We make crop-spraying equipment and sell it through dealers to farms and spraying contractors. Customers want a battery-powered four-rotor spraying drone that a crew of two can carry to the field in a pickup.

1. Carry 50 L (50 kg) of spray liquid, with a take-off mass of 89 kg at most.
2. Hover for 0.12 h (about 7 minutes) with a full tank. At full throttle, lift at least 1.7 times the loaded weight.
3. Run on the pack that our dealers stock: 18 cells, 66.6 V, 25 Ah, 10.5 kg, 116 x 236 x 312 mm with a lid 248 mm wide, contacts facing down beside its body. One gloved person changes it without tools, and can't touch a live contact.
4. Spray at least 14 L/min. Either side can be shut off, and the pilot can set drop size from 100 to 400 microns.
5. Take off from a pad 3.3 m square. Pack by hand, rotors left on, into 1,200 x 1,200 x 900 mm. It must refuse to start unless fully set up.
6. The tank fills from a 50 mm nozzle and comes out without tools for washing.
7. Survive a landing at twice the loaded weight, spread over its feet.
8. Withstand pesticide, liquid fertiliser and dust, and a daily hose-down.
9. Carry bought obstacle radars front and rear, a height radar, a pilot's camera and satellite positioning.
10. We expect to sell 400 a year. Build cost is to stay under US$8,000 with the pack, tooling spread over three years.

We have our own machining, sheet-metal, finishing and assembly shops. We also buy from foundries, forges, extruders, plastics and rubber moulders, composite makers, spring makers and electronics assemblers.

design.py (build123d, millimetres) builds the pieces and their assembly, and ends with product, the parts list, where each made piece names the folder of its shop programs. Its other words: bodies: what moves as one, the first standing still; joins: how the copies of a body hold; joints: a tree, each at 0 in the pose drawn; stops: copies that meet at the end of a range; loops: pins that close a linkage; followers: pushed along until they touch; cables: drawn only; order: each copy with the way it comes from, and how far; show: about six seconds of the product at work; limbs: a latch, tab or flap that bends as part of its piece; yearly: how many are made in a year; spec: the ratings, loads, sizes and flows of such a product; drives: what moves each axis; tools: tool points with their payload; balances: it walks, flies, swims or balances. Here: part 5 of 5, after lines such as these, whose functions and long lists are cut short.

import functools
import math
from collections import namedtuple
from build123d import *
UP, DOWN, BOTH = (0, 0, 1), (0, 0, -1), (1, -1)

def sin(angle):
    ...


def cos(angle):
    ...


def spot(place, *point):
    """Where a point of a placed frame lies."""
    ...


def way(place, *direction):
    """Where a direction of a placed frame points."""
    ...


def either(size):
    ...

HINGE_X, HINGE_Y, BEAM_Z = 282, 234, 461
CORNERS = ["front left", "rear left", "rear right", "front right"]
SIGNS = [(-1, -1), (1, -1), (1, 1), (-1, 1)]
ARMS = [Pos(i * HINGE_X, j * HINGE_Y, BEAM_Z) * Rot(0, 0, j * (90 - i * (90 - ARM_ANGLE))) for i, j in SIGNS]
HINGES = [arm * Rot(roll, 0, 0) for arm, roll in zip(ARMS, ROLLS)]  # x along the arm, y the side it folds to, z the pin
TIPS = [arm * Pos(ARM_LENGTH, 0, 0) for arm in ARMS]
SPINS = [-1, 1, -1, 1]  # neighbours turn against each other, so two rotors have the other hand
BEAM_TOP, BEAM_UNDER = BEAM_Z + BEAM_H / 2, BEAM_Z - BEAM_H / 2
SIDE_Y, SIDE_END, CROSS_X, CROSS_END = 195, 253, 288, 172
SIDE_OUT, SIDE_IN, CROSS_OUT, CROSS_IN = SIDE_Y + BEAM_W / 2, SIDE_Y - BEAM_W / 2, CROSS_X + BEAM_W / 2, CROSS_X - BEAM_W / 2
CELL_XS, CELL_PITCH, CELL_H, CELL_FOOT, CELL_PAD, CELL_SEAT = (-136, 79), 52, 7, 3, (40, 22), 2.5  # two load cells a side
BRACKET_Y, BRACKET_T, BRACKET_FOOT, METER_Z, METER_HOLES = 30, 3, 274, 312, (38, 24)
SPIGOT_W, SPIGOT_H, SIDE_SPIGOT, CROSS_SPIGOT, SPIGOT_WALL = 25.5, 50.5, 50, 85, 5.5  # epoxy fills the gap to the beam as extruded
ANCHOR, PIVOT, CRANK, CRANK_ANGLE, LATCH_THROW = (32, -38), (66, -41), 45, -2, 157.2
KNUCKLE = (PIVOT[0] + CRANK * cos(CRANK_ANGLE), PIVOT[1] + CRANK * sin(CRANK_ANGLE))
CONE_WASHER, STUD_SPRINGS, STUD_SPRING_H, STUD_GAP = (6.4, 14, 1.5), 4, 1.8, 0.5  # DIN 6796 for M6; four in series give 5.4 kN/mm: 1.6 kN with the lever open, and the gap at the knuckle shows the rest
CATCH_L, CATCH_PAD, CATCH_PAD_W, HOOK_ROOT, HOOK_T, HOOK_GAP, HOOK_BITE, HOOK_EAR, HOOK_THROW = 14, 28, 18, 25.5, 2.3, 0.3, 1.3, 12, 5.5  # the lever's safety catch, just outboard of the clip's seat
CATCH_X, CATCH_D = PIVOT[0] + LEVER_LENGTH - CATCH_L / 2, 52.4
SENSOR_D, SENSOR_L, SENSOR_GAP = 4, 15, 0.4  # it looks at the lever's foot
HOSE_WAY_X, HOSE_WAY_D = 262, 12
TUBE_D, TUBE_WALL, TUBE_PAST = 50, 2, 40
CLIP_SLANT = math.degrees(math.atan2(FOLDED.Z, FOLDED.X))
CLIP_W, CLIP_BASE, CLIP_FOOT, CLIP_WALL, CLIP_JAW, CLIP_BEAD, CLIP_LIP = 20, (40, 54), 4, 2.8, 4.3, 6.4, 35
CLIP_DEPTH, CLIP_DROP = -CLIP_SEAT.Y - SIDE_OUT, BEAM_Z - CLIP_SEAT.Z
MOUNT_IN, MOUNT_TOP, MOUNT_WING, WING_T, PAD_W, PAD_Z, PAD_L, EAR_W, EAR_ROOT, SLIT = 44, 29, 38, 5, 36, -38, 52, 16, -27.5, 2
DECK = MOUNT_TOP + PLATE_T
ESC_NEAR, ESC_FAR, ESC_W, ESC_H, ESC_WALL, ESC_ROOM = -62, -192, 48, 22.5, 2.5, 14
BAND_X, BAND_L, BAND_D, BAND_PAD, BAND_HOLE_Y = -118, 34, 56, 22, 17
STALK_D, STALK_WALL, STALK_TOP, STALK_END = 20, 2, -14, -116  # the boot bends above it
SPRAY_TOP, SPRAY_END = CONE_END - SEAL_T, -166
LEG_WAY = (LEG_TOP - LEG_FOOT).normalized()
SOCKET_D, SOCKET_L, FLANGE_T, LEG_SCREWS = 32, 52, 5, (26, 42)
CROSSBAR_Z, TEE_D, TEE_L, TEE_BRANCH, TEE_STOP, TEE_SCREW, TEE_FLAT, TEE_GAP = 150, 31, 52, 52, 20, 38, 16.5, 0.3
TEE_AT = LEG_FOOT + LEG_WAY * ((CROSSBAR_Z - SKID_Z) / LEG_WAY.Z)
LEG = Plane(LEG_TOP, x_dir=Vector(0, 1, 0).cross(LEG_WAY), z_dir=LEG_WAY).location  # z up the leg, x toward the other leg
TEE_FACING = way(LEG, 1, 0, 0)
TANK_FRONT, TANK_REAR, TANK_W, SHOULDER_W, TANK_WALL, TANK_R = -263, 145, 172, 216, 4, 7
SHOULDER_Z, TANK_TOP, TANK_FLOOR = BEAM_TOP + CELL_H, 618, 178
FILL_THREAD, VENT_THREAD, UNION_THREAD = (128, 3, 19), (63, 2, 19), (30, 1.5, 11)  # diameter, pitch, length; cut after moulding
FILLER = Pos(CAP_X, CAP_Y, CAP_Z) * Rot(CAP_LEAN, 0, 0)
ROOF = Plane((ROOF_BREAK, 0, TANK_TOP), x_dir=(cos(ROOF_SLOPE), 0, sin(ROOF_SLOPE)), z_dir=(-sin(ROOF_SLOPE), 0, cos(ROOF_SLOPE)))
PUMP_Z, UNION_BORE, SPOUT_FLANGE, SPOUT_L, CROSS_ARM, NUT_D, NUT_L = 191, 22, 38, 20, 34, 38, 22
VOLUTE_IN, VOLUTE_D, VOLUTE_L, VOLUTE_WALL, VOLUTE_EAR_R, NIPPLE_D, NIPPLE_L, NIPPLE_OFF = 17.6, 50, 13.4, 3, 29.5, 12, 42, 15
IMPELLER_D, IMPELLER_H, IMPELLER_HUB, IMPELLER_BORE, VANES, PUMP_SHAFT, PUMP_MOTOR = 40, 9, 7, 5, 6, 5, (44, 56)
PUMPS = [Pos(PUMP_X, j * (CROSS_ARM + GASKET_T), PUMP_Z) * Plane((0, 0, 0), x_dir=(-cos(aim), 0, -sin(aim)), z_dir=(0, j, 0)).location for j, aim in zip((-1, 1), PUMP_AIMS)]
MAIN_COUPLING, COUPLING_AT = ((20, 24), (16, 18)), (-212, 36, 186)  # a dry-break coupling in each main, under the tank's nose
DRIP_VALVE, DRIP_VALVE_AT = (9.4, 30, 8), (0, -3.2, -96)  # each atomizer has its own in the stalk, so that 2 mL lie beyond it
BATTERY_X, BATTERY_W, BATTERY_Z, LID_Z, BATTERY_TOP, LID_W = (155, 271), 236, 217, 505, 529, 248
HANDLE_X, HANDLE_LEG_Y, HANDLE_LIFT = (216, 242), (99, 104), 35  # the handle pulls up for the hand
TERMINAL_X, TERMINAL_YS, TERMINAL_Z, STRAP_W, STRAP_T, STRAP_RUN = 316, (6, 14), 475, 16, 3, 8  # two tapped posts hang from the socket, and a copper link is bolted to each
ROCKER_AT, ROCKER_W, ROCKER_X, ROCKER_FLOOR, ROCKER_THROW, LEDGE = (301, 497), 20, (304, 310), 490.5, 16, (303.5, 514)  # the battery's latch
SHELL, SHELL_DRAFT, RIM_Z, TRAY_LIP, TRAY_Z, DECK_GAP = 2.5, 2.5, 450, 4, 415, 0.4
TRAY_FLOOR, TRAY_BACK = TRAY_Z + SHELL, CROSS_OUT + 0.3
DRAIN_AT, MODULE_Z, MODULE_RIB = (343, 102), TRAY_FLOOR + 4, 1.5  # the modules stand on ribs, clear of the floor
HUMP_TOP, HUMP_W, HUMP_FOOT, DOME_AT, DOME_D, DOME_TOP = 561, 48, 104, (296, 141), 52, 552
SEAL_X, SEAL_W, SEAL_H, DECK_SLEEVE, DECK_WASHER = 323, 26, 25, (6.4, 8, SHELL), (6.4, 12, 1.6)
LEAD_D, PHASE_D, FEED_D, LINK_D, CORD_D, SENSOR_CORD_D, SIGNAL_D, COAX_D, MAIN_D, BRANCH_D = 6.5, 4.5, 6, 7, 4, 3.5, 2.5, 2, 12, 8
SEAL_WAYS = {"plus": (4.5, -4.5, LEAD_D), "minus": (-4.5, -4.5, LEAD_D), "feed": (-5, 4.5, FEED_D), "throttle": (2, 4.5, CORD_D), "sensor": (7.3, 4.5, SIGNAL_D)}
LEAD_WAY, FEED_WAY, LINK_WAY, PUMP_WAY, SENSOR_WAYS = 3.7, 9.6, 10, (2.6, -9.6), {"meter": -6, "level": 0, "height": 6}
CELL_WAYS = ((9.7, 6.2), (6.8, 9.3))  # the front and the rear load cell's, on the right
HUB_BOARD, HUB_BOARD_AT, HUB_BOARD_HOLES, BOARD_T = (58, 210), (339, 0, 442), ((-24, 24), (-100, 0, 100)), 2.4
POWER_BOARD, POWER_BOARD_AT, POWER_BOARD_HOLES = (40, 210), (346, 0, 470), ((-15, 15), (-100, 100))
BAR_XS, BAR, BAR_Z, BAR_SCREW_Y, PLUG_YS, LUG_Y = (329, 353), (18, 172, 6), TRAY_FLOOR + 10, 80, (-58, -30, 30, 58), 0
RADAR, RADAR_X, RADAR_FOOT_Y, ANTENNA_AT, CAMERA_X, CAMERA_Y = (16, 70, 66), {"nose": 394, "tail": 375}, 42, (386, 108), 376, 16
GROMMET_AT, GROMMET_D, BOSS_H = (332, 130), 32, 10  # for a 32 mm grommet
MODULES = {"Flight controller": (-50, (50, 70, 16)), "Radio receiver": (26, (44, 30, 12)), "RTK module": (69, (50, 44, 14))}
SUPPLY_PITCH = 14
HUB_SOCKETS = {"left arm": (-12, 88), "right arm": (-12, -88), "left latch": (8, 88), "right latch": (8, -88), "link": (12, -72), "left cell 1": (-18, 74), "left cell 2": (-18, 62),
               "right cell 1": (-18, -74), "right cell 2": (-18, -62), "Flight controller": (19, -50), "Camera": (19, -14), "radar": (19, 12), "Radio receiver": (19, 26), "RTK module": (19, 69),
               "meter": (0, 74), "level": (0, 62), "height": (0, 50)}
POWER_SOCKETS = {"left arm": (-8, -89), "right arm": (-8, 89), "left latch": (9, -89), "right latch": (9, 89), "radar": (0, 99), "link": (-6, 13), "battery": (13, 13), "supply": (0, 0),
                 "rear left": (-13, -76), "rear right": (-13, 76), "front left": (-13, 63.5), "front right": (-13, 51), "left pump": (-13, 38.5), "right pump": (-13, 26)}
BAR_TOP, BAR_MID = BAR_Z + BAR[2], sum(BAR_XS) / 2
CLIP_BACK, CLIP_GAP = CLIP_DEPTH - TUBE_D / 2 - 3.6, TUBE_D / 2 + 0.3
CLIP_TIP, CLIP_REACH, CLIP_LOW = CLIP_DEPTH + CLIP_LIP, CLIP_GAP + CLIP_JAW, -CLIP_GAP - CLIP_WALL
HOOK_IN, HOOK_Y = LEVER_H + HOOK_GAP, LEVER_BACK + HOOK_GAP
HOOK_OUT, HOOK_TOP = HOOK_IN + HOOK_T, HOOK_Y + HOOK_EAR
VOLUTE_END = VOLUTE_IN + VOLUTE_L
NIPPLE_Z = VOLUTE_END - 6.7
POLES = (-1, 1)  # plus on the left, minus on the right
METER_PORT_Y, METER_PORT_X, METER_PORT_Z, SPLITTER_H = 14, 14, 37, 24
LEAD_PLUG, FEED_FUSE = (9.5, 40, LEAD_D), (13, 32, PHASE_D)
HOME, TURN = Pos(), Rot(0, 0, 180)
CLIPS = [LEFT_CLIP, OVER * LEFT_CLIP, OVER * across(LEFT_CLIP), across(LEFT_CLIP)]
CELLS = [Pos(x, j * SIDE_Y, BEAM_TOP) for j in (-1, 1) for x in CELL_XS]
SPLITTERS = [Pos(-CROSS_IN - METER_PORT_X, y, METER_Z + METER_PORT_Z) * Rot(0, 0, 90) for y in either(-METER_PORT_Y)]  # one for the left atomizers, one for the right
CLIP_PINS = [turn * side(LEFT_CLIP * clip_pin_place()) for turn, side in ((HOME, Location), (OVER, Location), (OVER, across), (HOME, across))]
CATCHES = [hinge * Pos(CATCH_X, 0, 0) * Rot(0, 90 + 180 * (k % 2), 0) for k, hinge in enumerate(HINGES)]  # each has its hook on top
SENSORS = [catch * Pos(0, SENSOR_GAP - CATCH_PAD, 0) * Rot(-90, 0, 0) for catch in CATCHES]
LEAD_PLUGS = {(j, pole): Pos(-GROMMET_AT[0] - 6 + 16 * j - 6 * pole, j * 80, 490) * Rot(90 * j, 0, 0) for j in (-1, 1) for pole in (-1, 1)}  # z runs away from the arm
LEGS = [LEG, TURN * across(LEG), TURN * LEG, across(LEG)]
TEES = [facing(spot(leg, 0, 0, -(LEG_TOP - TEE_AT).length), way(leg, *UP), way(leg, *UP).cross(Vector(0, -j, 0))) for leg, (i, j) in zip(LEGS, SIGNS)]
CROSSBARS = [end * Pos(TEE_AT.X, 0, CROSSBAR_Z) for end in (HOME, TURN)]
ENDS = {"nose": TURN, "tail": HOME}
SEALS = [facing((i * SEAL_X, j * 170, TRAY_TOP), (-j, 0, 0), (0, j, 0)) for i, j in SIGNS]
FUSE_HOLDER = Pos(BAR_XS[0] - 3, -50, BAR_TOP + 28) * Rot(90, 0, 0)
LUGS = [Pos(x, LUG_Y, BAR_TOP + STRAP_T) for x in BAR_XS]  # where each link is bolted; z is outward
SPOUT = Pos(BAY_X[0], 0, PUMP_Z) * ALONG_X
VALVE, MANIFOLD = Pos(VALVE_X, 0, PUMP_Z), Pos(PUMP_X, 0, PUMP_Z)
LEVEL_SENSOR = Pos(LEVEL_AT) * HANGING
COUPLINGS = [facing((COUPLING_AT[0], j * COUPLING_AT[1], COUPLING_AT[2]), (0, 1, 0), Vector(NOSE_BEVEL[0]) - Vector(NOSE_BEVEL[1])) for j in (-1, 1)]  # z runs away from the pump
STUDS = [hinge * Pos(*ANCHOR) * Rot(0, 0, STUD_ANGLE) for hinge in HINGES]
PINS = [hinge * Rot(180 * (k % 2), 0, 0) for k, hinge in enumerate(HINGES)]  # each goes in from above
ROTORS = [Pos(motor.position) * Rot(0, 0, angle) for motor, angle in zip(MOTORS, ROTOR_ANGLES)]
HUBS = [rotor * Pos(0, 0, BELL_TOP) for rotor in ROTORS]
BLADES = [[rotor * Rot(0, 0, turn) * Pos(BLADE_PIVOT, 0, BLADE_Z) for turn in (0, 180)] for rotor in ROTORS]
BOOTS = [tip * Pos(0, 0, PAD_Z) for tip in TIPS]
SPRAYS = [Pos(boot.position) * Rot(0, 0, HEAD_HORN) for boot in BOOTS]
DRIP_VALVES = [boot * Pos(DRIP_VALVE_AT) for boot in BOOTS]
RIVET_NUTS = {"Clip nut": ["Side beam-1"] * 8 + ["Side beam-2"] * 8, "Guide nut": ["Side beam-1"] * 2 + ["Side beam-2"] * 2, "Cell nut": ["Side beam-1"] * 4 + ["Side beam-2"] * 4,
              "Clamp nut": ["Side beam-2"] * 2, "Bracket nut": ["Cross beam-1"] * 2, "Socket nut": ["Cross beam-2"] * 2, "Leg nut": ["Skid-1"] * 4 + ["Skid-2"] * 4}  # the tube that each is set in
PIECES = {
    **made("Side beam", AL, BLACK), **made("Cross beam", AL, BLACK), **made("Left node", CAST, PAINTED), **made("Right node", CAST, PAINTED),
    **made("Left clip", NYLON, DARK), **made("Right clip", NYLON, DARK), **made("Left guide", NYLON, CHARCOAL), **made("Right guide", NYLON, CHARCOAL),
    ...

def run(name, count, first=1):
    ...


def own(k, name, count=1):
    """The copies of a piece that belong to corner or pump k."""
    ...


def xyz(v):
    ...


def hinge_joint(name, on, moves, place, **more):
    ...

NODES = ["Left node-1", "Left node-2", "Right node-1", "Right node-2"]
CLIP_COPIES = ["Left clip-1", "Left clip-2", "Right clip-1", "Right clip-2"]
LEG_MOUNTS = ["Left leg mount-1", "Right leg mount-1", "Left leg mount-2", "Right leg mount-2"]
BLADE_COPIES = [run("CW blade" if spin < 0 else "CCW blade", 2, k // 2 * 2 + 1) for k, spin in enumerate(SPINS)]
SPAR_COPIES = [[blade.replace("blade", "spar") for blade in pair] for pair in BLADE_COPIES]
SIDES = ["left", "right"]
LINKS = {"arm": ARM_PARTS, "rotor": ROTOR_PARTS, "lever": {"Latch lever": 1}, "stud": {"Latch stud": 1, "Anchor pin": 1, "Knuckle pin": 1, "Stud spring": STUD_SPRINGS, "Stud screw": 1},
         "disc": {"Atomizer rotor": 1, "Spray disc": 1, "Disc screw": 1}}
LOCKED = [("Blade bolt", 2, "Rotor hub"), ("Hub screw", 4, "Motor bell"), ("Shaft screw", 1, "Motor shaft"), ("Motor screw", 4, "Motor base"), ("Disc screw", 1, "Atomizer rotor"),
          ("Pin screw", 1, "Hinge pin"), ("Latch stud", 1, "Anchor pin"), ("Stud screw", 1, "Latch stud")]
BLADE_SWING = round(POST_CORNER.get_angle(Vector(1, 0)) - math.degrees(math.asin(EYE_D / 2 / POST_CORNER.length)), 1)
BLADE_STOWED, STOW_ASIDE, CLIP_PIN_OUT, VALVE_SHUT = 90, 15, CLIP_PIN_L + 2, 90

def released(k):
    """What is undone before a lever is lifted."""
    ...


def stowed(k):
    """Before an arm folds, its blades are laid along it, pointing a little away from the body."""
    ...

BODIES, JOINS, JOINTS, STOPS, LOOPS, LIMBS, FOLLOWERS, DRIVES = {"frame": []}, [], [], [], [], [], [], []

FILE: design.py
for k, (corner, hinge) in enumerate(zip(CORNERS, HINGES)):
    n, first = k + 1, {} if corner.startswith("front") else {**stowed(k ^ 1), **released(k ^ 1), f"{CORNERS[k ^ 1]} latch": -LATCH_THROW}
    BODIES |= {f"{corner} {link}": [c for name, count in parts.items() for c in own(k, name, count)] for link, parts in LINKS.items()}
    BODIES[f"{corner} clip pin"] = own(k, "Clip pin")
    JOINS += [[NODES[k], beam, "glue"] for beam in (f"Side beam-{k // 2 + 1}", f"Cross beam-{1 + (SIGNS[k][0] > 0)}")]
    JOINS += [[f"{name}-{n}", f"Arm tube-{n}", "clamp"] for name in ("Motor mount", "Controller band")]
    JOINS += [[c, f"{b}-{n}", "glue"] for a, b in (("Thrust washer", "Arm root"), ("Bearing outer ring", "Motor base")) for c in own(k, a, 2)]
    JOINS += [[f"{a}-{n}", f"{b}-{n}", kind] for a, b, kind in (
        ("Arm tube", "Arm root", "glue"), ("Latch collar", "Arm tube", "glue"), ("Arm light", "Arm tube", "glue"),
        ("Controller board", "Controller case", "glue"), ("Stator", "Motor base", "glue"), ("Magnet ring", "Motor bell", "press"), ("Motor shaft", "Motor bell", "press"),
        ("Lever catch", "Arm tube", "glue"), ("Arm sensor", "Lever catch", "glue"), ("Mount dowel", "Motor mount", "glue"),
        ("Stalk", "Boot", "glue"), ("Atomizer cone", "Stalk", "glue"), ("Hose bush", "Motor mount", "press"), ("Lead bush", "Motor plate", "press"))]
    JOINS += [[c, f"{b}-{n}", "glue"] for a, count, b in LOCKED for c in own(k, a, count)]
    JOINS += [[c, f"{b}-{n}", "press"] for a, b in (("Pivot pin", "Latch collar"), ("Bearing inner ring", "Motor shaft")) for c in own(k, a, 2)]
    # The stud ties the fold to the lever: its 107 degrees follow from the latch's range. The stud's pull keeps the lever shut, and the hook locks it there.
    JOINTS += [hinge_joint(f"{corner} fold", "frame", f"{corner} arm", hinge),
               hinge_joint(f"{corner} latch", f"{corner} arm", f"{corner} lever", hinge * Pos(*PIVOT), range=[-LATCH_THROW, 0], after={**first, **stowed(k), **released(k)},
                           holds_by=[f"Latch lever-{n}", f"Lever catch-{n}"]),
               {**hinge_joint(f"{corner} clip pin", "frame", f"{corner} clip pin", CLIP_PINS[k], range=[0, CLIP_PIN_OUT], comes_out=True, holds_by=[f"Clip pin-{n}", CLIP_COPIES[k]]), "type": "slide"},
               hinge_joint(f"{corner} knuckle", f"{corner} lever", f"{corner} stud", hinge * Pos(*KNUCKLE)),
               hinge_joint(f"{corner} rotor", f"{corner} arm", f"{corner} rotor", ROTORS[k]), hinge_joint(f"{corner} atomizer", f"{corner} arm", f"{corner} disc", SPRAYS[k] * Pos(0, 0, SPRAY_END))]
    LOOPS += [{"between": [f"{corner} stud", "frame"], "at": xyz(spot(hinge, *ANCHOR)), "axis": xyz(way(hinge, *UP))}]
    STOPS += [{"joint": f"{corner} latch", "at": 0, "between": [f"Latch lever-{n}", f"Lever catch-{n}"]},
              {"joint": f"{corner} clip pin", "at": 0, "between": [f"Clip pin-{n}", CLIP_COPIES[k]]},
              {"joint": f"{corner} latch", "at": -LATCH_THROW, "between": [f"Latch lever-{n}", f"Latch collar-{n}"]},
              {"joint": f"{corner} latch", "at": -LATCH_THROW, "between": [f"Arm tube-{n}", CLIP_COPIES[k]]}]
    j = -SIGNS[k][1]
    LIMBS += [{"name": f"{corner} catch", "of": CLIP_COPIES[k], "box": [[-CLIP_W, min(0, -j * CLIP_DROP), CLIP_BACK + 3], [CLIP_W, max(0, -j * CLIP_DROP), CLIP_TIP + 1]],
               "at": xyz(spot(CLIPS[k], 0, j * ((CLIP_GAP + CLIP_JAW / 2) / cos(CLIP_SLANT) - CLIP_DROP), CLIP_BACK + 3)),
               "axis": xyz(way(CLIPS[k], -j * cos(CLIP_SLANT), -sin(CLIP_SLANT), 0)), "range": [0, 4.5]},
              {"name": f"{corner} safety", "of": f"Lever catch-{n}", "box": [[-2 * HOOK_OUT, -HOOK_TOP - 1, -CATCH_L], [-CATCH_PAD_W / 2 - 1, -HOOK_ROOT - 0.5, CATCH_L]],
               "at": xyz(spot(CATCHES[k], -HOOK_IN - HOOK_T / 2, -HOOK_ROOT - 0.5, 0)), "axis": xyz(way(CATCHES[k], *DOWN)), "range": [0, HOOK_THROW]}]
    FOLLOWERS += [{"joint": f"{corner} catch", "between": [f"{corner} catch", f"Arm tube-{n}"], "toward": -1}]
    DRIVES += [{"joint": f"{corner} rotor", "by": [f"Stator-{n}", f"Magnet ring-{n}"], "rated": 14, "peak": 31, "speed": 2977 * 6},
               {"joint": f"{corner} atomizer", "by": [f"Atomizer motor-{n}", f"Atomizer rotor-{n}"], "rated": 0.2, "peak": 0.4, "speed": 12000 * 6}]
    for b, (blade, spar) in enumerate(zip(BLADE_COPIES[k], SPAR_COPIES[k])):
        name = f"{corner} blade {b + 1}"
        BODIES[name] = [blade, spar]
        JOINS += [[blade, spar, "overmould"]]
        JOINTS += [hinge_joint(name, f"{corner} rotor", name, BLADES[k][b], range=[-BLADE_SWING, BLADE_SWING], holds_by=[own(k, "Friction washer", 4)[2 * b + 1], blade])]
        STOPS += [{"joint": name, "at": at, "between": [blade, f"Rotor hub-{n}"]} for at in either(BLADE_SWING)]
for k, side in enumerate(SIDES):
    BODIES[f"{side} impeller"] = own(k, "Pump rotor") + own(k, "Impeller") + own(k, "Impeller screw")
    JOINS += [[f"Impeller screw-{k + 1}", f"Pump rotor-{k + 1}", "glue"], [f"Hose end-{k + 1}", f"Pump body-{k + 1}", "clamp"]]
    JOINS += [[f"Hose splitter-{k + 1}", "Flow meter-1", "press"]]  # the port's collet grips the stem
    JOINS += [[f"Pump bush-{k + 1}", c, "press"] for c in (f"{side.title()} pump bracket-1", f"Pump motor-{k + 1}")]
    JOINTS += [hinge_joint(f"{side} pump", "frame", f"{side} impeller", PUMPS[k] * Pos(0, 0, VOLUTE_END))]
    DRIVES += [{"joint": f"{side} pump", "by": [f"Pump motor-{k + 1}", f"Pump rotor-{k + 1}"], "rated": 0.04, "peak": 0.1, "speed": 7000 * 6}]
BODIES |= {"battery": ["Battery-1", "Battery lid-1"], "battery handle": ["Battery handle-1"], "battery latch": ["Battery latch-1"], "filler cap": ["Filler cap-1", "Filler gasket-1"],
           "valve ball": ["Valve ball-1"]}
JOINTS += [{"name": "battery change", "type": "slide", "on": "frame", "moves": "battery", "at": [sum(BATTERY_X) / 2, 0, LID_Z], "axis": list(UP), "range": [0, 320], "comes_out": True,
            "after": {"battery latch": ROCKER_THROW}, "holds_by": "hand"},  # lifted by hand; at home the latch locks it
           {"name": "battery handle", "type": "slide", "on": "battery", "moves": "battery handle", "at": [sum(HANDLE_X) / 2, 0, LID_Z], "axis": list(UP), "range": [0, HANDLE_LIFT], "holds_by": "hand"},
           hinge_joint("battery latch", "frame", "battery latch", Pos(ROCKER_AT[0], 0, ROCKER_AT[1]) * Rot(-90, 0, 0), range=[0, ROCKER_THROW], holds_by=["Battery latch-1", "Battery socket-1"]),
           hinge_joint("tank valve", "frame", "valve ball", VALVE, range=[0, VALVE_SHUT], holds_by=["Valve ball-1", "Tank valve-1"]),
           {**hinge_joint("filler", "frame", "filler cap", FILLER, range=[0, 1440], pitch=FILL_THREAD[1], comes_out=True), "type": "screw"}]
STOPS += [{"joint": "battery change", "at": 0, "between": ["Battery lid-1", "Left guide-1"]}, {"joint": "filler", "at": 0, "between": ["Filler gasket-1", "Filler neck-1"]}]
STOPS += [{"joint": joint, "at": at, "between": pair} for joint, end, pair in (("battery handle", HANDLE_LIFT, ["Battery handle-1", "Battery lid-1"]),
                                                                               ("battery latch", ROCKER_THROW, ["Battery latch-1", "Battery socket-1"]),
                                                                               ("tank valve", VALVE_SHUT, ["Valve ball-1", "Tank valve-1"])) for at in (0, end)]
JOINS += [[c, "Tank-1", "weld"] for c in ("Filler neck-1", "Vent neck-1", "Outlet spout-1", *run("Tank foot", 2), *run("Tank boss", 4))] + [["Tank-1", cell, "rests"] for cell in run("Load cell", 4)]
JOINS += [[f"{name}-{n}", tube, "crimp"] for name, tubes in RIVET_NUTS.items() for n, tube in enumerate(tubes, 1)]
JOINS += [["Breather-1", "Vent cap-1", "press"], ["Level sensor-1", "Tank-1", "press"], ["Filler gasket-1", "Filler cap-1", "press"], ["Strainer-1", "Filler neck-1", "rests"],
          ["Sensor grommet-1", "Nose tray-1", "press"], ["Nose grommet-1", "Nose tray-1", "press"], ["Tail grommet-1", "Tail tray-1", "press"], ["Socket gasket-1", "Battery socket-1", "glue"],
          *[[f"{end} seal-1", f"{end} tray-1", "glue"] for end in ("Nose", "Tail")], *[[c, f"{end} tray-1", "press"] for k, end in enumerate(("Nose", "Tail")) for c in own(k, "Tray drain", 2)],
          *[[f"{name}-1", "Nose tray-1", "glue"] for name in MODULES],  # on foam tape
          *[[c, "Nose cover-1", "glue"] for c in run("Satellite antenna", 2)]]


# ---- Order of assembly
def put(names, source=None, travel=40):
    names = [names] if isinstance(names, str) else names
    return {"put": names, **({"from": xyz(Vector(source).normalized()), "travel": travel} if source is not None else {})}


def group(name, steps, source, travel):
    return [{"group": name, "steps": steps}, put(f"@{name}", source, travel)]


FORE, AFT, LEFT, RIGHT = (-1, 0, 0), (1, 0, 0), (0, -1, 0), (0, 1, 0)


def end_frame(beam, left, right):
    return [put(beam), put(left, LEFT, CROSS_SPIGOT + 5), put(right, RIGHT, CROSS_SPIGOT + 5)]


def skid_steps(skid, legs):
    steps = [put(skid)]
    for k in legs:
        steps += [put(own(k, "Leg nut", 2), way(LEGS[k], 1, 0, 0), 12), put(LEG_MOUNTS[k], way(LEGS[k], *UP), SOCKET_L), put(own(k, "Leg screw", 2), way(LEGS[k], 1, 0, 0)), put(f"Tee shell-{k + 1}", way(TEES[k], *UP))]
    return steps


def gear_steps():
    steps = [*skid_steps("Skid-1", (0, 1)), put(run("Crossbar", 2), RIGHT), *group("right skid", skid_steps("Skid-2", (2, 3)), RIGHT, 40)]
    steps += [put(f"Tee cap-{k + 1}", way(tee, *DOWN)) for k, tee in enumerate(TEES)]
    for k, bar in enumerate(CROSSBARS):
        inward = way(bar, *TEE_FACING)
        steps += [put(own(k, "Crossbar screw", 4), -inward, 45), put(own(k, "Crossbar nut", 4), inward, 12)]
    return [*steps, put("Height radar-1", DOWN), put("Radar saddle-1", UP), put(run("Height radar screw", 2), UP)]


def nose_steps():
    return [put("Nose tray-1"), put("Nose seal-1", UP, 60), put(own(0, "Tray drain", 2), UP, 110), put(["Sensor grommet-1", "Nose grommet-1"], DOWN, 10), put([f"{name}-1" for name in MODULES], UP, 110), put("Camera-1", DOWN), put(run("Camera screw", 2), UP, 110),
            put(run("Radio antenna", 2), DOWN), put(run("Antenna nut", 2), UP, 110), put("Obstacle radar-1", UP, 110), put(own(0, "Radar screw", 2), UP, 110),
            put("Hub board-1", UP, 110), put(run("Hub board screw", 6), UP, 110)]


def tail_steps():
    return [put("Tail tray-1"), put("Tail seal-1", UP, 60), put(own(1, "Tray drain", 2), UP, 90), put("Tail grommet-1", DOWN, 10), put("Obstacle radar-2", UP, 110), put(own(1, "Radar screw", 2), UP, 110), put(run("Busbar", 2), UP, 90),
            put(run("Busbar screw", 4), UP, 90), put(run("Motor plug", 4), UP, 90), put(run("Plug screw", 8), UP, 90),
            put(["Plus link-1", "Minus link-1"], UP, 90), put(run("Link washer", 2), UP, 90), put(run("Lug screw", 2), UP, 90), put(run("Board spacer", 4), UP, 90)]


def wiring_steps():
    """Links and motor leads are connected in the open tray; the links' screws are torqued from the sides, over its rim. The power board goes on last, on leads long enough to lay it aside."""
    terminals = [put(name, side, 30) for k, side in enumerate((LEFT, RIGHT)) for name in (f"Link washer-{k + 3}", f"Terminal screw-{k + 1}")]
    return [*terminals, put(run("Cable seal", 4), UP, 70), put(run("Lead plug", 4), UP, 70),
            {"put": ["Feed fuse-1"], "path": [[20, 0, 0], [0, 0, 70]]}, put("Power board-1", UP, 60), put(run("Power board screw", 4), UP, 60), put("Socket gasket-1", UP)]


def motor_steps(k):
    n, (outer, inner) = k + 1, (own(k, f"Bearing {ring} ring", 2) for ring in ("outer", "inner"))
    bell = [put(f"Motor bell-{n}"), put(f"Motor shaft-{n}", UP, 50), put(f"Magnet ring-{n}", DOWN)]
    return [put(f"Motor base-{n}"), put(f"Stator-{n}", UP), put([outer[0], inner[0]], DOWN, 20), put(f"Bearing spacer-{n}", UP), put(f"Preload washer-{n}", UP), put([outer[1], inner[1]], UP, 20),
            *group(f"{CORNERS[k]} bell", bell, UP, 45), put(f"Shaft washer-{n}", DOWN), put(f"Shaft screw-{n}", DOWN)]


def atomizer_steps(k):
    n = k + 1
    stalk = [put(f"Stalk-{n}"), put(f"Boot-{n}", UP), put(f"Atomizer cone-{n}", DOWN), put(f"Atomizer seal-{n}", DOWN)]
    sprayer = [put([f"Atomizer motor-{n}", f"Atomizer rotor-{n}"]), put(f"Anti-drip valve-{n}", UP), *group(f"{CORNERS[k]} stalk", stalk, UP, 70)]
    return [put(f"Hose bush-{n}", DOWN), *group(f"{CORNERS[k]} sprayer", sprayer, DOWN, 40), put(own(k, "Boot sleeve", 4), DOWN, 10), put(own(k, "Boot screw", 4), DOWN, 14),
            put(f"Atomizer head-{n}", DOWN), put(own(k, "Head screw", 3), DOWN), put(f"Spray disc-{n}", DOWN), put(f"Disc screw-{n}", DOWN)]


def arm_steps(k):
    n, corner, out, pin, (upper, lower) = k + 1, CORNERS[k], way(ARMS[k], 1, 0, 0), way(HINGES[k], *UP), own(k, "Collar screw", 2)
    washers, pivots = own(k, "Thrust washer", 2), own(k, "Pivot pin", 2)
    handle = [put(f"Latch lever-{n}"), put(f"Knuckle pin-{n}", pin), put(f"Latch collar-{n}", way(HINGES[k], *RIGHT)), put(pivots[0], pin), put(pivots[1], -pin),
              put(own(k, "Pivot clip", 2), way(HINGES[k], *LEFT), 20)]
    return [put(f"Arm tube-{n}"), put(f"Lever catch-{n}", -out, 140), put(f"Arm sensor-{n}", way(SENSORS[k], *DOWN)), *group(f"{corner} handle", handle, -out, 140), put(f"Arm root-{n}", -out, 90),
            put(upper, pin), put(lower, -pin), put(washers[0], pin), put(washers[1], -pin), put(f"Controller band-{n}", out, 190), put(own(k, "Band pinch screw", 2), way(ARMS[k], *LEFT)),
            put(f"Motor mount-{n}", out, 100), put(f"Mount dowel-{n}", UP), put(own(k, "Pinch screw", 2), way(ARMS[k], *LEFT)), put(f"Arm light-{n}", out), put(f"Motor plate-{n}", UP), put(own(k, "Band screw", 2), UP),
            put(f"Lead bush-{n}", UP),
            *group(f"{corner} controller", [put(f"Controller case-{n}"), put(f"Controller board-{n}", DOWN)], UP, 30), put(own(k, "Case screw", 4), UP),
            *group(f"{corner} motor", motor_steps(k), UP, 30), put(own(k, "Motor screw", 4), DOWN), *atomizer_steps(k)]


def hinge_steps(k):
    n, hinge, head, along = k + 1, HINGES[k], way(PINS[k], *UP), way(STUDS[k], 1, 0, 0)
    return [put(f"Anchor pin-{n}", head, 50), put(f"Latch stud-{n}", along), *group(f"{CORNERS[k]} arm set", arm_steps(k), way(hinge, 1, 0, 0), 80),
            put(f"Cable roller-{n}", way(hinge, *RIGHT), 60), put(f"Hinge pin-{n}", head, 80), put(f"Pin washer-{n}", -head), put(f"Pin screw-{n}", -head),
            *[put(c, along, 95) for c in own(k, "Stud spring", STUD_SPRINGS)], put(f"Stud screw-{n}", along, 95)]


def propeller_steps(k):
    n, washers = k + 1, own(k, "Friction washer", 4)
    blades = [step for blade, spar in zip(BLADE_COPIES[k], SPAR_COPIES[k]) for step in group(f"{blade} with spar", [put(spar), put(blade, UP)], UP, 30)]
    steps = [put(f"Rotor hub-{n}"), put(own(k, "Blade bush", 2), UP), put(washers[0::2], UP), *blades, put(washers[1::2], UP), put(own(k, "Blade spring", 2), UP),
             put(f"Hub plate-{n}", UP), put(own(k, "Blade bolt", 2), UP)]
    return [*group(f"{CORNERS[k]} propeller", steps, UP, 30), put(own(k, "Hub screw", 4), UP)]


def pump_steps(k):
    n = k + 1
    axis = way(PUMPS[k], *UP)
    return [put([f"Pump motor-{n}", f"Pump rotor-{n}"]), put(f"Pump O-ring-{n}", -axis), put(f"Impeller-{n}", -axis), put(f"Impeller screw-{n}", -axis),
            put(f"Pump body-{n}", -axis), put(own(k, "Pump screw", 3), -axis), put(f"Hose end-{n}", way(PUMPS[k], 1, 0, 0), 20)]


def tank_steps():
    pumps = [put("Manifold-1"), put("Outlet filter-1", AFT, 80), put("Union gasket-1", AFT), put("Filter cap-1", AFT)]
    pumps += [put("Union gasket-3", FORE), put(["Tank valve-1", "Valve ball-1"], FORE), put("Union gasket-5", FORE)]
    for k, (side, out) in enumerate(zip(SIDES, (LEFT, RIGHT))):
        bracket = [put(f"{side.title()} pump bracket-1"), put(f"Pump bush-{k + 1}", out, 10)]
        pumps += [put(f"Ring nut-{2 - k}", out), put(f"Union gasket-{4 - 2 * k}", out), *group(f"{side} pump set", pump_steps(k), out, 20), *group(f"{side} bracket", bracket, out, 70)]
    filler = way(FILLER, *UP)
    return [put("Tank-1"), put("Filler neck-1", ROOF.z_dir), put("Vent neck-1", ROOF.z_dir), {"put": ["Outlet spout-1"], "path": [[5, 0, 0], [0, 0, -80]]},
            put(run("Tank foot", 2) + run("Tank boss", 4), DOWN, 90), put("Level sensor-1", DOWN, 110),
            {"group": "pumps", "steps": pumps}, {"put": ["@pumps"], "path": [[14, 0, 0], [0, 0, -90]]}, put(run("Boss screw", 4), DOWN, 80),
            put("Vent gasket-1", UP), put("Vent cap-1", UP), put("Breather-1", UP), put("Strainer-1", filler, 110), *group("lid", [put("Filler cap-1"), put("Filler gasket-1", -filler)], filler, 30)]


ORDER = [*end_frame("Cross beam-1", NODES[0], NODES[3]), put(run("Side beam", 2), AFT, SIDE_SPIGOT + 5), *group("tail frame", end_frame("Cross beam-2", *NODES[1:3]), AFT, SIDE_SPIGOT + 5),
         *[step for k, side in enumerate((LEFT, RIGHT)) for step in (put(own(k, "Beam screw", 12), side), put(own(k, "Clip nut", 8), side), put(CLIP_COPIES[2 * k:2 * k + 2], side),
                                                                     put(own(k, "Clip screw", 8), side), put(own(k, "Guide nut", 2), -Vector(side)),
                                                                     put(f"{SIDES[k].title()} guide-1", -Vector(side)), put(own(k, "Guide screw", 4), -Vector(side), 80))],
         *[put(f"Clip pin-{k + 1}", way(pin, *UP), CLIP_PIN_OUT) for k, pin in enumerate(CLIP_PINS)],
         put(run("Cell nut", 8) + run("Socket nut", 2), UP), put(run("Clamp nut", 2), DOWN), put(run("Bracket nut", 2), AFT),
         put(run("Load cell", 4), UP), put(run("Cell screw", 8), UP), put(run("Cable clamp", 2), DOWN), put(run("Clamp screw", 2), DOWN),
         *group("meter", [put("Meter bracket-1"), put("Flow meter-1", FORE), put(run("Meter screw", 4), FORE), put(run("Hose splitter", 2), UP, 110)], AFT, 40), put(run("Bracket screw", 2), AFT),
         *group("landing gear", gear_steps(), DOWN, 200), put(run("Gear screw", 8), DOWN, 22),
         *group("nose", nose_steps(), UP, 200), *group("tail", tail_steps(), UP, 100), put(run("Deck sleeve", 8), UP), put(run("Deck washer", 8), UP), put(run("Deck screw", 8), UP),
         put(["Battery socket-1", "Battery latch-1"], UP), put(run("Socket screw", 2), UP),
         *[step for k in range(4) for step in hinge_steps(k)], *wiring_steps(),
         *group("nose lid", [put("Nose cover-1"), put(run("Satellite antenna", 2), DOWN, 110)], UP, 80), put("Tail cover-1", UP, 80), put(run("Cover screw", 8), DOWN, 110),
         *group("tank", tank_steps(), UP, 420), put(run("Main coupling", 2), DOWN),
         {**put(BODIES["battery"] + BODIES["battery handle"], UP, 330), "aside": {"Battery latch-1": [4.4, 0, 0]}}, *[step for k in range(4) for step in propeller_steps(k)]]


# ---- Cables and hoses
# Pack rail: battery, 66.6 V, 175 A hovering and 550 A peak, switched and protected in the pack. Two bolted 48 mm2 links reach the busbars.
#   Rotor motors: each has its controller (200 A peak) on the arm, fed by two 8 AWG leads with 150 A plugs; three phase leads; sensorless, no brake.
#   The front arms plug into link leads in the nose. Each plug passes the root and the latch's lugs, and the seals are slit, so an arm comes off whole.
#   Power board: 6 mm2 leads behind a 40 A fuse. Its own fuses break 1500 A at 250 V DC.
#   Atomizers (7.5 A peak, 10 A fuse, 3 x 1 mm2) and pumps (0.5 A, 3 A fuse, 3 x 0.34 mm2): drivers in the motors, one cable each from the power board.
# 12 V rails A, B and C: 1 A converters on the power board, A behind a fuse of its own; they reach the hub board by the link cable.
#   A: RTK module, and 3.3 V for the hub's logic and load cells. B: radio and camera. The flight controller takes A or B through two diodes.
#   C: radars and flow meter, and latch and level sensors. What lies outside the housings has a resettable fuse. Each arm light is fed by its motor's controller.
# Signals: each rotor has its own throttle and telemetry wires from the flight controller. Pumps and atomizers take pulses from the hub through 22k, so that a wet plug harms nothing else.
#   The inner CAN joins flight controller, RTK module and radio; the outer CAN, at 250 kbit/s, hub, radars, flow meter and battery. Video goes from camera to radio by Ethernet.
# Plugs: load cells have five pins and throttle leads a series of their own, so that neither fits a socket that carries 12 V.
# Stop: there is no button. The radio disarms the controllers, and the pack's switch cuts the rail. A lever that is more than 0.4 degrees from shut blocks arming.
# Liquid: sump, tank valve, filter, then a pump, a coupling, a channel of the flow meter and a Y for each side. So one side can be shut, and each is metered.
# The tank lifts out, full or empty, once the two couplings are parted and the plugs pulled from pumps and level sensor.
SLACK_X, SLACK_R, SLACK_TURNS = (195, 565), 12, 4  # in each tube the bundle lies in a loose helix with 90 mm to spare; the fold draws 65
RED, SLEEVE, HOSE = "#7a1c16 plastic", "black rubber", "#1c1c1c plastic"


def stretch(body, place, *points):
    """Points of a cable, each a position and a heading in a placed frame."""
    return [[body, xyz(spot(place, *at)), xyz(way(place, *to).normalized())] for at, to in points]


def fixed(*points, place=HOME):
    return stretch("frame", place, *points)


def cable(d, finish, *stretches):
    return {"d": d, "finish": finish, "through": [point for part in stretches for point in part]}


def backward(points):
    return [[body, at, [-c for c in to]] for body, at, to in reversed(points)]


def socket(end, name, high=0):
    """Where a cable comes down into a board's socket, in its housing's frame."""
    at, (x, y) = (HUB_BOARD_AT, HUB_SOCKETS[name]) if end == "nose" else (POWER_BOARD_AT, POWER_SOCKETS[name])
    return (at[0] + x, y, at[2] + BOARD_T + high)


def into_socket(end, name, coming, radius=14):
    x, y, z = socket(end, name)
    over = Vector(x, y, z + radius + 6) - Vector(coming).normalized() * radius
    return fixed((over, coming), ((x, y, z + 6), DOWN), ((x, y, z), DOWN), place=ENDS[end])


def slack(k, across, high):
    """One lane of the bundle's helix, from the arm's tip toward its root."""
    (near, far), count, points = SLACK_X, 4 * SLACK_TURNS, []
    swirl = math.tau * SLACK_TURNS * SLACK_R / (far - near)
    for n in range(count + 1):
        on, turn = 0 < n < count, 90 * n
        points.append(((far - (far - near) * n / count, across + on * SLACK_R * cos(turn), high + on * SLACK_R * sin(turn)), (-1, -on * swirl * sin(turn), on * swirl * cos(turn))))
    return stretch(f"{CORNERS[k]} arm", HINGES[k], *points)


def arm_lead(k, hole, lane, name):
    """From the arm's tip through tube and root, past the roller, between the latch's lugs and in at the housing's seal."""
    (i, j), arm, (across, high), (x, y, _) = SIGNS[k], f"{CORNERS[k]} arm", lane, SEAL_WAYS[name]
    high *= -j
    start = stretch(arm, TIPS[k], ((BAND_X + hole[0], hole[1], DECK + 9), DOWN), ((BAND_X + hole[0], hole[1], 21), DOWN), ((BAND_X - 24, hole[1], hole[0]), FORE)) if hole else []
    return [*start, *slack(k, across, high + 3 * j), *stretch(arm, HINGES[k], ((46, across, high + 3 * j), FORE)),
            *stretch("frame", HINGES[k], ((26 - 0.7 * across, -8 + 0.7 * across, high), (-0.9, -1, 0)), ((14 - across, -27 + across / 4, high), (-0.4, -1, 0)),
                     ((-1 - 0.6 * across, -48 + 0.8 * across, high), (-0.8, -0.6, 0))),
            *fixed(*[((x, SEAL_H / 2 + y, z), DOWN) for z in (6, -9)], place=SEALS[k])]


def link(a, b):
    """One lane of the bundle that leaves the nose tray, runs aft under the right beam and rises into the tail tray."""
    def half(i):
        x, y = GROMMET_AT
        return fixed(((i * (x + a), y + b, TRAY_Z + 6), DOWN), ((i * (x + a), y + b, TRAY_Z - 3), DOWN), ((i * (x + a), y + 31, TRAY_Z - 34 + b), RIGHT),
                     ((i * (x - 36), SIDE_Y + a, TRAY_Z - 28 + b), (-i, 0, 0.3)), ((i * 190, SIDE_Y + a, BEAM_UNDER - 16 + b), (-i, 0, 0)))
    return [*half(-1), *backward(half(1))]


def under_the_beam(j, lane):
    """A load cell's lead, down behind the cross beam and up through a grommet of the nose tray."""
    (x, y), aside = CELL_WAYS[lane], 3 * lane
    x, y = x - GROMMET_AT[0], j * (GROMMET_AT[1] + y)
    return fixed(((-244, j * (156 + aside), 450), DOWN), ((-268, j * (154 + aside), TRAY_Z), FORE), ((x + 14, y + j * 6, TRAY_Z - 12), (-1, -j * 0.6, 0)), ((x, y, TRAY_Z - 2), UP), ((x, y, 440), UP))


def arm_cables(k):
    (i, j), arm, tip, side = SIGNS[k], f"{CORNERS[k]} arm", TIPS[k], SIDES[k // 2]
    end, cables = "nose" if i < 0 else "tail", []
    for pole, finish, name in ((-1, RED, "plus"), (1, SLEEVE, "minus")):
        x = BAR_MID + 3.3 * pole
        lead = arm_lead(k, (3, 3.5 * pole), (3.3 + 3.3 * pole, 0), name)
        if i > 0:
            lead += fixed(((x + 1, j * 104, 446), (0, -j, -0.1)), ((x, j * 70, BAR_TOP + 10), (0, -j, 0)))
        else:
            a, b, plug = LEAD_WAY * pole, LEAD_WAY * j, LEAD_PLUGS[j, pole]
            lead += fixed(*[((0, 0, z), UP) for z in either(-LEAD_PLUG[1] / 2)], place=plug)
            over = [((-GROMMET_AT[0] - a, 60, 474), RIGHT)] if j < 0 else [((plug.position.X, 38, 512), UP), ((plug.position.X - 8, 70, 530), RIGHT)]
            lead += fixed(*over, ((-GROMMET_AT[0] - a, GROMMET_AT[1] + b, 450), DOWN)) + link(a, b)
            past = [((x + LEAD_D * pole, y, z), LEFT) for y, z in ((60, 460), (20, 463))] * (j < 0)  # the other arm's leads, and over the minus link
            lead += fixed(((x, 100, 456.5 + b), LEFT), *past, ((x, j * 30 + 24, 463), LEFT), ((x, j * 30, BAR_TOP + 17), (0, -1, -1.4)))
        cables.append(cable(LEAD_D, finish, lead))
    cables.append(cable(CORD_D, SLEEVE, arm_lead(k, (-4, 0), (-5.4, 3.1), "throttle"), fixed(((i * (SEAL_X + 3), j * 135, 474 + 10 * i), (0, -j, 0.2))), into_socket(end, f"{side} arm", (0, -j * i, 0))))
    feed = [*stretch(arm, tip, ((0, 8.7, PAD_Z + SPRAY_TOP - 9), UP), ((0, 8.7, PAD_Z + SPRAY_TOP + 2), UP), ((0, 4.5, PAD_Z + STALK_END), UP), ((0, 4.5, -22), UP), ((-22, 9, -4), FORE)),
            *arm_lead(k, None, (-6.4, -2), "feed")]
    if i < 0:
        feed += fixed(*[((-GROMMET_AT[0] - FEED_WAY * j, 60, 481), RIGHT), ((-GROMMET_AT[0] - FEED_WAY * j, GROMMET_AT[1], 440), DOWN)] * (j < 0)) + link(FEED_WAY * j, 0)
        feed += fixed(((GROMMET_AT[0] + FEED_WAY * j, GROMMET_AT[1], 475), UP))
    cables.append(cable(FEED_D, SLEEVE, feed, into_socket("tail", CORNERS[k], RIGHT if CORNERS[k] == "rear left" else LEFT, 22)))
    cables += [cable(PHASE_D, SLEEVE, stretch(arm, tip, ((ESC_NEAR - 22, y, DECK + 5.5), AFT), ((ESC_NEAR - 4, y, DECK + 7), (1, 0, 0.2)), ((-48, y, DECK + 9.7), AFT))) for y in (-5.5, 0, 5.5)]
    cables.append(cable(SIGNAL_D, SLEEVE, stretch(arm, tip, ((BAND_X + 6.5, 0, DECK + 9), DOWN), ((BAND_X + 6.5, 0, 21), DOWN), ((BAND_X + 20, 0, 12), AFT), ((TUBE_PAST - 8, 0, 14), AFT))))
    spare = stretch(arm, HINGES[k], ((CATCH_X + 10, -2, -12 * j), AFT), ((CATCH_X + 60, 0, -18 * j), AFT), ((CATCH_X + 75, -9, -10 * j), (0, -1, j)))  # a bight gives the sensor's lead its slack
    cables.append(cable(SIGNAL_D, SLEEVE, stretch(arm, SENSORS[k], ((0, 0, SENSOR_L), UP)), spare, arm_lead(k, None, (-9, 2.6), "sensor")[4 * SLACK_TURNS:],
                        fixed(((i * (SEAL_X + 8), j * 135, 478 + 10 * i), (0, -j, 0.2))), into_socket(end, f"{side} latch", (0.5, -j * i, 0), 9)))
    return cables

def hose(k):
    """From a splitter on the flow meter through the node and the arm to the atomizer's shaft."""
    (i, j), arm, gap = SIGNS[k], f"{CORNERS[k]} arm", (TANK_FRONT - CROSS_IN) / 2
    x, y, z = spot(SPLITTERS[j > 0], 0, 6.5 * i, SPLITTER_H)
    points = [((x, y, z), UP)]
    if i < 0:
        points += [((x, j * 46, 408), (0, j, 0.3)), ((gap, j * 84, 424), (0, j, 0.8)), ((gap, j * 130, BEAM_Z), (0, j, 0))]
    else:
        high, lane = 394 - 5 * j, SIDE_Y - 4.5 * j
        points += [((x, y + 36, high), RIGHT), ((gap, 95, high), RIGHT), ((gap, 140, high), RIGHT), ((-215, lane, 406), AFT), ((-185, lane, BEAM_UNDER - 28), AFT), ((150, lane, BEAM_UNDER - 28), AFT)]
        points += [((225, 150, 400), (1, -1, 0))] if j > 0 else [((240, 160, 370), (1, -1, -0.3)), ((278, 90, 355), LEFT), ((278, -90, 355), LEFT)]
        points += [((256, j * 136, 430), UP)]
    points += [((i * HOSE_WAY_X, j * y, BEAM_Z), (0, j, 0)) for y in (CROSS_END - 4, 222)]
    return cable(BRANCH_D, HOSE, fixed(*points), stretch(arm, HINGES[k], ((6, 21, -4 * j), AFT), ((46, 0, -6.5 * j), AFT)), backward(slack(k, 0, -6.5 * j)),
                 stretch(arm, TIPS[k], ((BAND_X - 20, 0, -14), AFT), ((-30, -3, 4), AFT), ((0, -3, -22), DOWN)), stretch(arm, DRIP_VALVES[k], *[((0, 0, z), DOWN) for z in either(DRIP_VALVE[1] / 2)]),
                 stretch(arm, BOOTS[k], ((0, 0, SPRAY_TOP + 2), DOWN), ((0, 0, SPRAY_TOP - 8), DOWN)))


def pump_lines(k):
    j, pump, side = 2 * k - 1, PUMPS[k], SIDES[k]
    x, y = -CROSS_IN - METER_PORT_X, j * METER_PORT_Y
    main = cable(MAIN_D, HOSE, fixed(((NIPPLE_L, NIPPLE_OFF, NIPPLE_Z), AFT), ((NIPPLE_L + 6, NIPPLE_OFF, NIPPLE_Z), AFT), place=pump),
                 fixed(((-128, j * 56, TANK_FLOOR - 8), FORE), ((-162, j * 44, TANK_FLOOR - 8), (-1, -j * 0.35, 0))), fixed(((0, 0, -MAIN_COUPLING[1][1]), UP), ((0, 0, MAIN_COUPLING[0][1]), UP), place=COUPLINGS[k]),
                 fixed(((x, y, METER_Z - METER_PORT_Z - 10), UP), ((x, y, METER_Z - METER_PORT_Z + 8), UP)))
    face, lane = spot(pump, 0, 0, VOLUTE_END + 30) + Vector(PUMP_MOTOR[0] / 2, 0, 0), GROMMET_AT[1] + PUMP_WAY[1]
    lead = cable(CORD_D, SLEEVE, fixed((face, AFT), ((31 - 3 * j, 35 + 95 * j, PUMP_Z + 23), RIGHT), ((31 - 3 * j, 168, PUMP_Z + 23), RIGHT), ((110, 190 + 3 * j, 300), (1, 0, 1)), ((290, 190 + 3 * j, 365), AFT), ((331 + 2 * j, 152, 372), (0, -1, 0.2)),
                                       ((GROMMET_AT[0] + PUMP_WAY[0] * j, lane, TRAY_Z - 3), UP), ((GROMMET_AT[0] + PUMP_WAY[0] * j, lane, 480), UP)), into_socket("tail", f"{side} pump", LEFT, 26))
    return [main, lead]


def up_to_hub(name, *points):
    """From a sensor under the frame through the nose tray's left grommet."""
    x, y = GROMMET_AT[0] + SENSOR_WAYS[name], GROMMET_AT[1]
    return cable(SENSOR_CORD_D, SLEEVE, fixed(*points), fixed(((x, y, TRAY_Z - 5), UP), ((x, y, 445), UP), place=TURN), into_socket("nose", name, LEFT))


def round_the_edge(name, start, to):
    """From under the hub board round its front edge to a socket."""
    x, y, z = socket("nose", name)
    return cable(SIGNAL_D, SLEEVE, fixed((start, to), ((x + 20, y, z + 4), UP), ((x + 10, y, z + 14), FORE), ((x, y, z + 4), DOWN), ((x, y, z), DOWN), place=TURN))


def other_cables():
    supply = socket("tail", "supply", -BOARD_T)
    starts, ends = [(spot(lug, 0, 0, CONE_WASHER[2] + 3), UP) for lug in LUGS], [((supply[0] + pole * SUPPLY_PITCH / 2, 0, supply[2]), UP) for pole in POLES]
    cables = [cable(PHASE_D, RED, fixed(starts[0], ((BAR_XS[0], -18, 462), LEFT)), fixed(*[((0, 0, z), UP) for z in either(-FEED_FUSE[1] / 2)], place=FUSE_HOLDER), fixed(((337, -80, 464), AFT), ((351, -60, 464), RIGHT), ends[0])),
              cable(PHASE_D, SLEEVE, fixed(starts[1], ((361, -24, 457), LEFT), ((361, -66, 457), LEFT), ((349, -82, 457), FORE), ((337, -66, 457), RIGHT), ((351, -22, 459), (0.3, 1, 0.1)), ends[1])),
              cable(SIGNAL_D, SLEEVE, fixed(((TERMINAL_X, 0, BEAM_TOP), DOWN), ((TERMINAL_X + 9, 0, BEAM_TOP - 8), AFT), ((TERMINAL_X + 24, 4, BEAM_TOP), (1, 0, 0.3))), into_socket("tail", "battery", AFT, 9))]
    cables += [cable(LINK_D, SLEEVE, backward(into_socket("nose", "link", RIGHT, 22)), fixed(((-GROMMET_AT[0], GROMMET_AT[1] + LINK_WAY, 435), DOWN)), link(0, LINK_WAY),
                     fixed(((GROMMET_AT[0], GROMMET_AT[1] + LINK_WAY, 470), UP), ((POWER_BOARD_AT[0], 100, 506), LEFT)), into_socket("tail", "link", LEFT, 26))]
    radio, size = MODULES["Radio receiver"]
    cables += [cable(SENSOR_CORD_D, SLEEVE, fixed(((CAMERA_X, 2, TRAY_Z), UP), ((CAMERA_X + 3, 13, TRAY_FLOOR + 9), RIGHT), ((HUB_BOARD_AT[0] + size[0] / 2, radio - 4, MODULE_Z + 6), FORE), place=TURN))]
    cables += [round_the_edge(name, (HUB_BOARD_AT[0] + size[0] / 2, y, MODULE_Z + 7), AFT) for name, (y, size) in MODULES.items()] + [round_the_edge("Camera", (CAMERA_X, -2, TRAY_Z), UP)]
    cables += [cable(SIGNAL_D, SLEEVE, fixed(((RADAR_X["nose"] - RADAR[0] / 2, 12, 470), FORE), place=TURN), into_socket("nose", "radar", FORE)),
               cable(SIGNAL_D, SLEEVE, fixed(((RADAR_X["tail"], RADAR[1] / 2, 486), RIGHT), ((365, 80, 488), (-0.5, 1, 0))), into_socket("tail", "radar", (-1, 0.5, 0), 9))]
    meter_x, bar_x = -CROSS_IN - METER_PORT_X, TEE_AT.X
    cables += [up_to_hub("meter", ((meter_x, -32, METER_Z), LEFT), ((-300, -80, 362), (-0.3, -1, 0.8))),
               up_to_hub("height", ((bar_x, -35, CROSSBAR_Z - 20), LEFT), ((bar_x - 4, -85, CROSSBAR_Z - 19), (-0.5, -1, 0.1)), ((bar_x - 19, -112, CROSSBAR_Z), (0, -1, 1)),
                         ((bar_x - 4, -142, CROSSBAR_Z + 42), (0.5, -0.5, 1)), *[(spot(LEG, 0, 0, -down) + Vector(-3, 20, 0), LEG_WAY) for down in (190, 75)]),
               up_to_hub("level", (spot(LEVEL_SENSOR, 0, 0, 9), DOWN), ((-106, 70, 195), (-0.2, 0.3, -1)), ((-130, 72, TANK_FLOOR - 6), FORE), ((-180, 74, TANK_FLOOR - 6), FORE), ((-285, 60, 240), (-1, 0, 1.5)),
                         ((-308, -10, 345), (0, -1, 0.6)), ((-308, -90, 376), (-0.2, -1, 0.4)))]
    for n, cell in enumerate(CELLS):
        j, rear, (x, _, _) = n // 2 * 2 - 1, n % 2, cell.position
        lane, z = j * (SIDE_IN + 2.5), BEAM_TOP + 1.5 + 3 * rear
        cables.append(cable(SIGNAL_D, SLEEVE, fixed(((x - CELL_PITCH / 2 - 6, j * (SIDE_Y - 8), BEAM_TOP + 1.5), FORE), *[((at, lane, z), FORE) for at in (x - 70, -205)[1 - rear:]], ((-232, j * 164, z - 10), (-1, -j, -1))),
                            under_the_beam(j, rear), into_socket("nose", f"{SIDES[n // 2]} cell {rear + 1}", (0, j, -0.3))))
    rtk = MODULES["RTK module"][0]
    for j in BOTH:
        cables += [cable(COAX_D, SLEEVE, fixed(((DOME_AT[0], j * DOME_AT[1], DOME_TOP - SHELL - 14), DOWN), ((350, j * 95, 515), (1, -j, -0.3)), ((378, rtk + 12 * j, 450), DOWN),
                                               ((HUB_BOARD_AT[0] + 25, rtk + 12 * j, MODULE_Z + 7), FORE), place=TURN)),
                   cable(COAX_D, SLEEVE, fixed(((ANTENNA_AT[0], j * ANTENNA_AT[1], TRAY_Z + 9), UP), ((382, j * 85, 434), (0, -j, 0)), ((381, radio + 24 * j, 428), (0, -j, 0)),
                                               ((HUB_BOARD_AT[0] + 22, radio + 8 * j, MODULE_Z + 6), FORE), place=TURN))]
    return cables


CABLES = [*[c for k in range(4) for c in (*arm_cables(k), hose(k))], *pump_lines(0), *pump_lines(1), *other_cables()]

SPRAYING = {**{f"{corner} rotor": spin * 1080 for corner, spin in zip(CORNERS, SPINS)}, **{f"{corner} atomizer": 2160 for corner in CORNERS}, **{f"{side} pump": -2160 for side in SIDES}}
STOWING = {name: angle + SPRAYING.get(name, 0) for k in range(4) for name, angle in (stowed(k) | released(k)).items()}
product = {
    "name": "Agricultural spray quadcopter, 50 L", "yearly": 400, "pieces": PIECES, "bodies": BODIES, "joins": JOINS, "joints": JOINTS, "stops": STOPS, "loops": LOOPS,
    "limbs": LIMBS, "followers": FOLLOWERS, "drives": DRIVES, "balances": True, "order": ORDER, "cables": CABLES,
    "tools": [{"on": "Tank-1", "at": [(TANK_FRONT + TANK_REAR) / 2, 0, (TANK_FLOOR + TANK_TOP) / 2], "payload_kg": 50}],
    "spec": {"grams": 39000,
             "volts": 66.6, "watts": 11700, "run_hours": 0.12,  # hovering with a full tank
             "loads": [{"on": "Rotor hub-1", "newtons": 440, "way": list(UP), "at": xyz(HUBS[0].position)},  # a rotor's full thrust
                       {"on": "Tank-1", "newtons": 490, "way": list(DOWN)}],
             "flows": [{"of": "water", "bar": 1.5, "in": xyz(spot(SPOUT, 0, 0, 3)), "out": xyz(spot(pump, NIPPLE_L - 3, NIPPLE_OFF, NIPPLE_Z)), "bore": 6,
                        "open": {"tank valve": 0}, "shut": {"tank valve": VALVE_SHUT}} for pump in PUMPS]},
    "show": [{"move": SPRAYING, "seconds": 3, "steady": True}, {"move": STOWING, "seconds": 1},
             *[{"move": {f"{corner} latch": -LATCH_THROW for corner in CORNERS if corner.startswith(end)}, "seconds": 1.2} for end in ("front", "rear")],
             {"move": {name: 0 for k in range(4) for name in released(k)}, "seconds": 0.5}]}
